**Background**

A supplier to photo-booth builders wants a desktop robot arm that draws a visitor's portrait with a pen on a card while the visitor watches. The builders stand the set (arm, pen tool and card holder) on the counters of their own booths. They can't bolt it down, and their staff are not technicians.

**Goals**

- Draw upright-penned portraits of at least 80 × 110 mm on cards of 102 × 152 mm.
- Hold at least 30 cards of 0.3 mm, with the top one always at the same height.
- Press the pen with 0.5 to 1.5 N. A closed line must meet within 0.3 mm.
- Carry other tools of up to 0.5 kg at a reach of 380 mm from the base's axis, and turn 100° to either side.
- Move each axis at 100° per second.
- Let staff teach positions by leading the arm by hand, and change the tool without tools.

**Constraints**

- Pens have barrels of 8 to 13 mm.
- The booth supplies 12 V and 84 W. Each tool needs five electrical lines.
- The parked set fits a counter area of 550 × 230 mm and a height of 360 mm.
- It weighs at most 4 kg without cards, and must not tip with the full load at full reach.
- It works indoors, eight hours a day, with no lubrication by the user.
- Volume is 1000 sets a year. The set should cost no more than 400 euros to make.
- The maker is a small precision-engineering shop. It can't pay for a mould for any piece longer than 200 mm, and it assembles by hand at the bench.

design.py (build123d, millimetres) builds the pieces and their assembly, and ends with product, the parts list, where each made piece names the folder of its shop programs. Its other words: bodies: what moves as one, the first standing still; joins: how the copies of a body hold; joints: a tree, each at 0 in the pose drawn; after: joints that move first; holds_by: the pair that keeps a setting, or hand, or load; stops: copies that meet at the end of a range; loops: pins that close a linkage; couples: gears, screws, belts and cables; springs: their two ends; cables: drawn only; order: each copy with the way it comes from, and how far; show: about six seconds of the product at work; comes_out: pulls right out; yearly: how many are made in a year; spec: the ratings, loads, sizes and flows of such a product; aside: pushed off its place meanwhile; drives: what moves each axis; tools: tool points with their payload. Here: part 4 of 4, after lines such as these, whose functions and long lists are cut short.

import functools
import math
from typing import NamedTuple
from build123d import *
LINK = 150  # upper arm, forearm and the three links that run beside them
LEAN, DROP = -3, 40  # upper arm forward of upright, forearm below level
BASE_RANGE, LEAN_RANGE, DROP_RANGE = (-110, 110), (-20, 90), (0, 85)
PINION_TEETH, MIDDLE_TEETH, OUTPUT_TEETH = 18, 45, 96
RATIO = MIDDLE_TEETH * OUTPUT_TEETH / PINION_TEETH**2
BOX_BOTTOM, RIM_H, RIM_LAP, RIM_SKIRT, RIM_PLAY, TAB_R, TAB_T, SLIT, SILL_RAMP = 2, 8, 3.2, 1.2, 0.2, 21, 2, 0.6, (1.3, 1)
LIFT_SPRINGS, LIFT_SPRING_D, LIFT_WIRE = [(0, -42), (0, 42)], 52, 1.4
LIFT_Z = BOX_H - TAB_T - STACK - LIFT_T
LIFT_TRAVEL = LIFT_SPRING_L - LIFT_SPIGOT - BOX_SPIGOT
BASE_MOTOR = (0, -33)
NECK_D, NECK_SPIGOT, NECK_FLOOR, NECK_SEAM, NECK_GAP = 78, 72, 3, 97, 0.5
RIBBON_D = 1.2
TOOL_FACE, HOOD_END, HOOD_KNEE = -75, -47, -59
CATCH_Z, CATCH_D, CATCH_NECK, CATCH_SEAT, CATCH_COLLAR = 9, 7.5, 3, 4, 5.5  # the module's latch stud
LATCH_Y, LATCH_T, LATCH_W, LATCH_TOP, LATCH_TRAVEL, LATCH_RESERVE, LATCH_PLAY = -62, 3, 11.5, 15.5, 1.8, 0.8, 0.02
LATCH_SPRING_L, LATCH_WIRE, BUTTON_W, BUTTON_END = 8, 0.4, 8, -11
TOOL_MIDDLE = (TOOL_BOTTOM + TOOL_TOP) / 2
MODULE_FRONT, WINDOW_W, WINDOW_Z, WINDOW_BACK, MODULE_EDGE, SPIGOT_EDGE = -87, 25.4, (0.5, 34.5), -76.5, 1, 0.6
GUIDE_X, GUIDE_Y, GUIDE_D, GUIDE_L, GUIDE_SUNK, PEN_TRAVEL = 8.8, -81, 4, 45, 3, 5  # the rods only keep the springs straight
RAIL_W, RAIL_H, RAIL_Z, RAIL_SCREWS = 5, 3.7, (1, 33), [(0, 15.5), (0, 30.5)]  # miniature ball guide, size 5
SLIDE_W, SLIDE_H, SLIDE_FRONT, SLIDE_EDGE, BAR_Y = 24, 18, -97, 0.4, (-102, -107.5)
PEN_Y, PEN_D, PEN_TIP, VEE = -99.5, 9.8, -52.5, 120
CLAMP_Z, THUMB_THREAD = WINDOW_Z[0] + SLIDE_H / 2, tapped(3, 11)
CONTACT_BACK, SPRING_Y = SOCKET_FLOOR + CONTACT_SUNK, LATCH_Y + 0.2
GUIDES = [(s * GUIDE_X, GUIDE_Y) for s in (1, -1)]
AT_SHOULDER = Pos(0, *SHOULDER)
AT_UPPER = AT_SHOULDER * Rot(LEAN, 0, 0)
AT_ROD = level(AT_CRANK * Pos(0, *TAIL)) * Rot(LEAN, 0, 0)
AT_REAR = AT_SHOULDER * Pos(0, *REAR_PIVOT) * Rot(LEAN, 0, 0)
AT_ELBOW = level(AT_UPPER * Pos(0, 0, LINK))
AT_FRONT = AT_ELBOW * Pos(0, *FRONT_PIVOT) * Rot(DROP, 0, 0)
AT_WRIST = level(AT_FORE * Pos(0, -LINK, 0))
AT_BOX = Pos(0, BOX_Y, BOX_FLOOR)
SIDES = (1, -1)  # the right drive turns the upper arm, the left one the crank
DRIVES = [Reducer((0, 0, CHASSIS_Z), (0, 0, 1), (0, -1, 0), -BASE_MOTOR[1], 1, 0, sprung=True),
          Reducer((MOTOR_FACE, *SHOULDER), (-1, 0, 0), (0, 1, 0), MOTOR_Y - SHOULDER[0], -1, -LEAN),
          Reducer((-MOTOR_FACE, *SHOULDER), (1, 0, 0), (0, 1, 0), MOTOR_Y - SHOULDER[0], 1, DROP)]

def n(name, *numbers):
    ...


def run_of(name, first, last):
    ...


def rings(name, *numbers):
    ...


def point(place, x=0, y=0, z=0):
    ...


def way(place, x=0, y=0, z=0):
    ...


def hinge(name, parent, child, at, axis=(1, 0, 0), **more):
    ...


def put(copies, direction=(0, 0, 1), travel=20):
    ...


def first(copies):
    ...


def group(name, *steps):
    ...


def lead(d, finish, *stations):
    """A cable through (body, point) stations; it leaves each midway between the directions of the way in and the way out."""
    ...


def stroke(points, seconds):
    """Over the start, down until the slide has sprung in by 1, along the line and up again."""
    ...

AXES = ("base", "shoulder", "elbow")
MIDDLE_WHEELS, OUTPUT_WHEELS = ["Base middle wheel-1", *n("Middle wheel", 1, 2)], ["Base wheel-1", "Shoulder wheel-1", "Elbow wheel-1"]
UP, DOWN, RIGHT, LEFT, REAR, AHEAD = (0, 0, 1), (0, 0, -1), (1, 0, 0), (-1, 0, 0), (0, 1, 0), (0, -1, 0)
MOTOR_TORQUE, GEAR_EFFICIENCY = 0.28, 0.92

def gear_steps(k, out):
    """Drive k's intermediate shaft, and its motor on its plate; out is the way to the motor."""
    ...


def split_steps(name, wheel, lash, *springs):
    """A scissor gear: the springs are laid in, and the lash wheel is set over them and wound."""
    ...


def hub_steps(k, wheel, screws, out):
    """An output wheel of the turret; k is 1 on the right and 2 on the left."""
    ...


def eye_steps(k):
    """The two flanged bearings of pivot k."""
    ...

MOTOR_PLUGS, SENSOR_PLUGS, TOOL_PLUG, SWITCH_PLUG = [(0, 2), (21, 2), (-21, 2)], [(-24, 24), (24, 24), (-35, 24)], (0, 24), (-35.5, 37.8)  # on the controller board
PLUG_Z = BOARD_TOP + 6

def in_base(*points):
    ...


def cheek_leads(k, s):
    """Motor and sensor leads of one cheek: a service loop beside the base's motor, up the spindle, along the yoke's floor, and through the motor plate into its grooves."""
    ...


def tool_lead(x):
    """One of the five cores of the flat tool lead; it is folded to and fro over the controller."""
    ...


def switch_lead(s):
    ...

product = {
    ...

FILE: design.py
    "joints": [
        hinge("base", "frame", "turret", [0, 0, NECK_SEAM], UP, range=list(BASE_RANGE)),
        hinge("shoulder", "turret", "upper arm", point(AT_SHOULDER), range=[a - LEAN for a in LEAN_RANGE]),
        hinge("elbow", "turret", "crank", point(AT_SHOULDER), range=[a - DROP for a in DROP_RANGE]),
        hinge("elbow pin", "upper arm", "forearm", point(AT_ELBOW)),
        hinge("crank pin", "crank", "drive rod", point(AT_ROD)),
        hinge("plate pin", "upper arm", "elbow plates", point(AT_ELBOW)),
        hinge("yoke pin", "turret", "rear link", point(AT_REAR)),
        hinge("wrist pin", "forearm", "wrist", point(AT_WRIST)),
        hinge("front pin", "elbow plates", "front link", point(AT_FRONT)),
        *(hinge(f"{axis} {shaft}", parent, f"{axis} {shaft}", point(place), way(d.frame, z=sign))
          for axis, d, parent, sign in zip(AXES, DRIVES, ("frame", "turret", "turret"), (1, -1, 1)) for shaft, place in (("middle", d.middle), ("rotor", d.rotor))),
        {"name": "latch", "type": "slide", "on": "wrist", "moves": "latch", "at": point(AT_WRIST, 0, LATCH_Y, CATCH_Z), "axis": list(UP), "range": [0, LATCH_TRAVEL]},
        {"name": "tool change", "type": "slide", "on": "wrist", "moves": "pen module", "at": point(AT_WRIST, 0, TOOL_FACE, TOOL_MIDDLE), "axis": list(AHEAD), "range": [0, 25], "comes_out": True,
         "after": {"latch": LATCH_TRAVEL}, "holds_by": ["Latch-1", "Latch stud-1"]},
        {"name": "pen", "type": "slide", "on": "pen module", "moves": "pen", "at": point(AT_WRIST, 0, WINDOW_BACK - RAIL_H + 1, CLAMP_Z), "axis": list(UP), "range": [0, PEN_TRAVEL]},
        {"name": "lift", "type": "slide", "on": "frame", "moves": "lift", "at": point(AT_BOX, z=LIFT_Z), "axis": list(DOWN), "range": [0, LIFT_TRAVEL]},
    ],
    "loops": [{"between": ["drive rod", "forearm"], "at": point(AT_ROD, z=LINK), "axis": list(RIGHT)},
              {"between": ["rear link", "elbow plates"], "at": point(AT_REAR, z=LINK), "axis": list(RIGHT)},
              {"between": ["front link", "wrist"], "at": point(AT_FRONT, y=-LINK), "axis": list(RIGHT)}],
    "couples": [c for k, (axis, wheel) in enumerate(zip(AXES, OUTPUT_WHEELS), 1) for c in (
        {"follows": f"{axis} middle", "drive": axis, "ratio": -OUTPUT_TEETH / PINION_TEETH, "between": [f"Pinion shaft-{k}", wheel]},
        {"follows": f"{axis} rotor", "drive": f"{axis} middle", "ratio": -MIDDLE_TEETH / PINION_TEETH, "between": [f"Motor pinion-{k}", MIDDLE_WHEELS[k - 1]]})],
    "stops": [{"joint": "latch", "at": 0, "between": ["Latch-1", "Latch stud-1"]}, {"joint": "latch", "at": LATCH_TRAVEL, "between": ["Latch-1", "Tool socket-1"]},
              {"joint": "tool change", "at": 0, "between": ["Module body-1", "Tool socket-1"]},
              {"joint": "pen", "at": 0, "between": ["Pen slide-1", "Module body-1"]}, {"joint": "pen", "at": PEN_TRAVEL, "between": ["Pen slide-1", "Module body-1"]},
              {"joint": "lift", "at": 0, "between": ["Card stack-1", "Box rim-1"]}, {"joint": "lift", "at": LIFT_TRAVEL, "between": ["Lift plate-1", "Card box-1"]}],
    "springs": [*({"copy": f"Lift spring-{k}", "from": ["frame", point(AT_BOX, *p, BOX_BOTTOM)], "to": ["lift", point(AT_BOX, *p, LIFT_Z)]} for k, p in enumerate(LIFT_SPRINGS, 1)),
                *({"copy": f"Pen spring-{k}", "from": ["pen", point(AT_WRIST, *p, WINDOW_Z[0] + SLIDE_H)], "to": ["pen module", point(AT_WRIST, *p, WINDOW_Z[1])]} for k, p in enumerate(GUIDES, 1)),
                {"copy": "Latch spring-1", "from": ["latch", point(AT_WRIST, 0, SPRING_Y, LATCH_TOP)], "to": ["wrist", point(AT_WRIST, 0, SPRING_Y, LATCH_TOP + LATCH_SPRING_L)]}],
    # A stepper runs at about three quarters of its holding torque. The arm has no brakes yet, so it sinks when its power is cut; the controller parks it first, but can't in a power failure.
    "drives": [{"joint": axis, "by": [f"Stator-{k}", f"Rotor-{k}"], "rated": round(0.75 * MOTOR_TORQUE * RATIO * GEAR_EFFICIENCY, 1), "peak": round(MOTOR_TORQUE * RATIO * GEAR_EFFICIENCY, 1), "speed": 100, "brake": False}
               for k, axis in enumerate(AXES, 1)],
    # Foot, box and the three prints are screwed into one frame that lies on the table; with the payload at full reach, the centre of mass stays inside its rim.
    "tools": [{"on": "Felt pen-1", "at": point(AT_WRIST, 0, PEN_Y, PEN_TIP), "payload_kg": 0.5}],
    # Supply: 12 V, 7 A from an outside adapter -> jack J1 -> fuse F1, 5 A like the jack -> Q1, which blocks a reversed plug -> rocker switch (J2; it is the stop, and cuts all drives) -> rail +12V.
    # +12V: three TMC2226 stepper drivers, 1.3 A rms a phase -> J3, J4, J5 -> four-core leads to the base, shoulder and elbow motors; a fourth driver -> the rear port J12.
    # The tool lead and the rear port each take 12 V through a resettable fuse (F2, F3) that holds the 2 A of their plugs and opens at 3.5 A.
    # +5V, 1.5 A, from the step-down converter U2: the touchscreen's USB-C socket J10.
    # +3V3, 0.5 A, from the step-down converter U1: the STM32 controller, and the three MA730 angle sensors -> J6, J7, J8 -> three-core leads (3.3 V, ground, angle as PWM).
    # The base's sensor reads from the side: its bias trim is written once through the pads on its board, and a table from one slow turn of the stepper takes out what is left.
    # Tool lead, five flat cores (12 V, switched return, ground, two signals behind resistors): J9 -> spindle -> rear link -> elbow loop -> front link -> a 7 x 1.6 plug on the contact board,
    # which passes liner and grommet. The pen module takes no current.
    # Every lead to the controller has a service loop, so that the foot can lie 80 below the shell while they are plugged in.
    "cables": [
        lead(2.2, "black rubber", *in_base((*MOTOR_PLUGS[0], PLUG_Z), (3, 3, 27), (10, 10, 28), (11, 30, 27), (14, 42, 27), (22, 43, 28), (23, 34, 33), (17, 12, 33), (12, -2, 31), (4, BASE_MOTOR[1] + 24.5, 29), (0, BASE_MOTOR[1] + 23, 19))),
        lead(1.6, "grey rubber", *in_base((*SENSOR_PLUGS[0], PLUG_Z), (-25, 20, 29), (-34, 8, 29), (-43, 0, 24), (-47, -14, 23), (-48.5, -26, 27), (-49, -27, 35), (-48, -21, 42), (-45.5, -13, 48), (-43, -6, 52.5), (-37, 0, 53), (-30, 0, 53))),
        *cheek_leads(1, 1), *cheek_leads(2, -1),
        *(tool_lead(k * RIBBON_D) for k in range(-2, 3)),
        *(switch_lead(s) for s in SIDES),
    ],
    # The spindle slips through both inner rings, so no press goes through the balls; retaining compound bonds the upper one, and the wave washer pushes the lower one.
    # A clip over the rim keeps each scissor gear wound until its pinion is in mesh.
    # All teeth get lithium grease. Each lead is drawn in and plugged before the piece that covers it; the steps leave these out
    "order": [
        first("Rear plate-1"), put(n("Plate insert", 1, 2), UP, 12), put(n("Pad", 1, 2, 4), DOWN, 3),
        group("middle plate", first("Middle plate-1"), put([*n("Plate insert", 3, 4), *n("Box insert", 1, 2)], UP, 12), put("Pad-3", DOWN, 3)), put("@middle plate", UP, 12),
        group("front plate", first("Front plate-1"), put(n("Box insert", 3, 4), UP, 12), put(n("Pad", 5, 6), DOWN, 3)), put("@front plate", UP, 12),
        put("Card box-1", UP, 10), put(run_of("Box screw", 1, 4), UP, 85), put(n("Lift spring", 1, 2), UP, 80), put("Lift plate-1", UP, 35), put("Card stack-1", UP, 15), put("Box rim-1", UP, 25),
        group("base",
              first("Bearing housing-1"), put(rings("Spindle bearing", 1), UP, 10), put(rings("Spindle bearing", 2), DOWN, 22), put(rings("Middle bearing", 1), DOWN, 22), put(n("Dowel", 1, 2), DOWN, 8),
              group("shell", first("Base shell-1"), put(n("Shell insert", 1, 2), DOWN, 6), put("Power switch-1", REAR), put("Deck-1", UP, 5)), put("@shell", UP, 90),
              put("Neck ring-1", UP, 28), put(n("Neck screw", 1, 2, 3), UP, 32),
              group("spindle", first("Spindle-1"), put("Dowel-3", DOWN, 8), put("Cable liner-1", UP, 50)), put("@spindle", UP, 45),
              put("Wave washer-1", DOWN, 58), put("Lash shim-1", DOWN, 58), *split_steps("base wheel", "Base wheel-1", "Lash wheel-1", 1, 2, 3), put("@base wheel", DOWN, 58),
              put(run_of("Spindle screw", 1, 4), DOWN, 62), put("Ring magnet-1", DOWN, 50),
              *split_steps("base middle wheel", "Base middle wheel-1", "Middle lash wheel-1", 4, 5), *gear_steps(1, DOWN), put(n("Chassis screw", 5, 6, 7), DOWN, 50),
              group("socket panel", first("Socket panel-1"), put(n("Shell insert", 3, 4), DOWN, 6)),
              group("foot", first("Foot plate-1"), put(run_of("Standoff", 1, 4), DOWN, 8), put("Controller board-1"), put(run_of("Board screw", 1, 4), UP, 10), put("@socket panel", REAR, 70), put(n("Shell screw", 3, 4), DOWN, 10)),
              put("@foot", DOWN, 25), put(run_of("Pillar screw", 1, 4), DOWN, 12), put(n("Shell screw", 1, 2), DOWN, 10)),
        put("@base", UP, 10), put(run_of("Foot screw", 1, 4), UP, 12),
        group("yoke", first("Yoke-1"), put("Grommet-1", UP, 8), put(rings("Shoulder bearing", 1), RIGHT, 30), put(rings("Shoulder bearing", 2), LEFT, 30)), put("@yoke", UP, 10), put(run_of("Turret screw", 1, 4), UP, 70),
        group("drive rod", first("Drive rod-1"), put(rings("Rod bearing", 1, 2), RIGHT, 6), put("Crank-1", LEFT, 6), put("Crank pin-1", RIGHT, 12)),
        group("upper arm", first("Upper arm-1"), put(rings("Axle bearing", 1), LEFT, 25), *eye_steps(1), put("@drive rod", way(AT_UPPER, y=1), 35), put(rings("Shoulder bearing", 3), LEFT, 10), put("Crank axle-1", LEFT, 28),
              put("Side trim-1", RIGHT, 8), put("Side trim-2", LEFT, 8), put(n("Trim screw", 1, 2), way(AT_UPPER, y=-1), 10)),
        put("@upper arm", UP, 55), *hub_steps(1, "Shoulder wheel-1", "Arm screw", RIGHT), *hub_steps(2, "Elbow wheel-1", "Crank screw", LEFT),
        group("rear link", first("Rear link-1"), *eye_steps(3), *eye_steps(4), put(n("Cable clip", 1, 2, 3), way(AT_REAR, y=-1), 10)), put("@rear link", REAR, 40),
        put("Link stud-1", RIGHT, 42), put("Link stud-2", LEFT, 42),
        *(step for k, out in ((2, RIGHT), (3, LEFT)) for step in (
            put(rings("Middle bearing", 2 * k - 1), out, 28), *gear_steps(k, out), put(run_of("Plate screw", 4 * k - 7, 4 * k - 4), out, 50), put(f"Motor pod-{k - 1}", out, 40), put(n("Pod screw", 2 * k - 3, 2 * k - 2), out, 45))),
        put("Elbow axle-1", RIGHT, 35), put("Shim-1", LEFT, 8),
        group("right forearm", first("Right forearm-1"), put(rings("Pivot bearing", 3, 13), RIGHT, 6), put(["Dowel-4", "Tail pin-1"], LEFT, 8)), put("@right forearm", RIGHT, 30),
        group("left forearm", first("Left forearm-1"), put(rings("Pivot bearing", 4, 14), LEFT, 6)), put("@left forearm", LEFT, 25), put(n("Forearm screw", 1, 2, 3), LEFT, 25),
        put("Elbow pin-1", RIGHT, 35), put("Right elbow plate-1", RIGHT, 8), put(n("Pin screw", 1, 5), RIGHT, 12),
        put("Link pin-1", LEFT, 10), put("Pin screw-3", RIGHT, 12),
        group("front link", first("Front link-1"), *eye_steps(5), *eye_steps(6), put("Link cover-1", way(AT_FRONT, z=1), 10)), put("@front link", LEFT, 32),
        put("Left elbow plate-1", LEFT, 8), put(n("Pin screw", 2, 4, 6), LEFT, 12),
        put("Elbow label-1", RIGHT, 10), put("Elbow label-2", LEFT, 10),
        group("right wrist", first("Right wrist-1"), put(n("Link pin", 2, 3), LEFT, 15), put("Pin screw-7", RIGHT, 12)), put("@right wrist", RIGHT, 32),
        put("Left wrist-1", LEFT, 18), put(["Pin screw-8", "Forearm screw-4", "Wrist screw-1"], LEFT, 25),
        put("Tool socket-1", AHEAD, 25), put(run_of("Socket screw", 1, 4), AHEAD, 30), put("Contact board-1", AHEAD, 15), put(n("Contact screw", 1, 2), AHEAD, 20),
        put(n("Grip cord", 1, 2), AHEAD, 10),
        put("Latch spring-1", DOWN, 32), put("Latch-1", DOWN, 24), put("Wrist cover-1", DOWN, 45), put(n("Cover screw", 1, 2), DOWN, 10),
        group("pen module", first("Module body-1"), put("Latch stud-1", REAR, 10), put(["Rail-1", "Carriage-1"], AHEAD, 15), put(n("Rail screw", 1, 2), REAR, 12),
              put("Pen slide-1", AHEAD, 15), put(n("Slide screw", 1, 2), AHEAD, 18), put(n("Pen spring", 1, 2), AHEAD, 12), put(n("Guide rod", 1, 2), DOWN, 52),
              put("Felt pen-1", AHEAD, 15), put("Clamp bar-1", AHEAD, 10), put(n("Thumbscrew", 1, 2), AHEAD, 20)),
        {**put("@pen module", AHEAD, 25), "aside": {"Latch-1": [0, 0, LATCH_TRAVEL]}},
    ],
    "show": [
        *stroke([(32 * math.sin(math.radians(a)), 5 + 44 * math.cos(math.radians(a))) for a in range(0, 361, 30)], 1.8),  # the face
        *stroke([(-18, 17), (-8, 17)], 0.3), *stroke([(8, 17), (18, 17)], 0.3), *stroke([(-14, -12), (-7, -19), (7, -19), (14, -12)], 0.6),  # eyes and smile
        {"move": {"base": 0, "shoulder": 10, "elbow": -20}, "seconds": 0.5}, {"move": {"base": 60}, "seconds": 0.7}, {"move": {"base": -55, "shoulder": 35, "elbow": -35}, "seconds": 1.3},
        {"move": {"base": 0, "shoulder": 0, "elbow": 0}, "seconds": 0.7},
    ],
    "spec": {"grams": 2400 + 80 + 200 + 300, "volts": 12, "watts": 84},
}
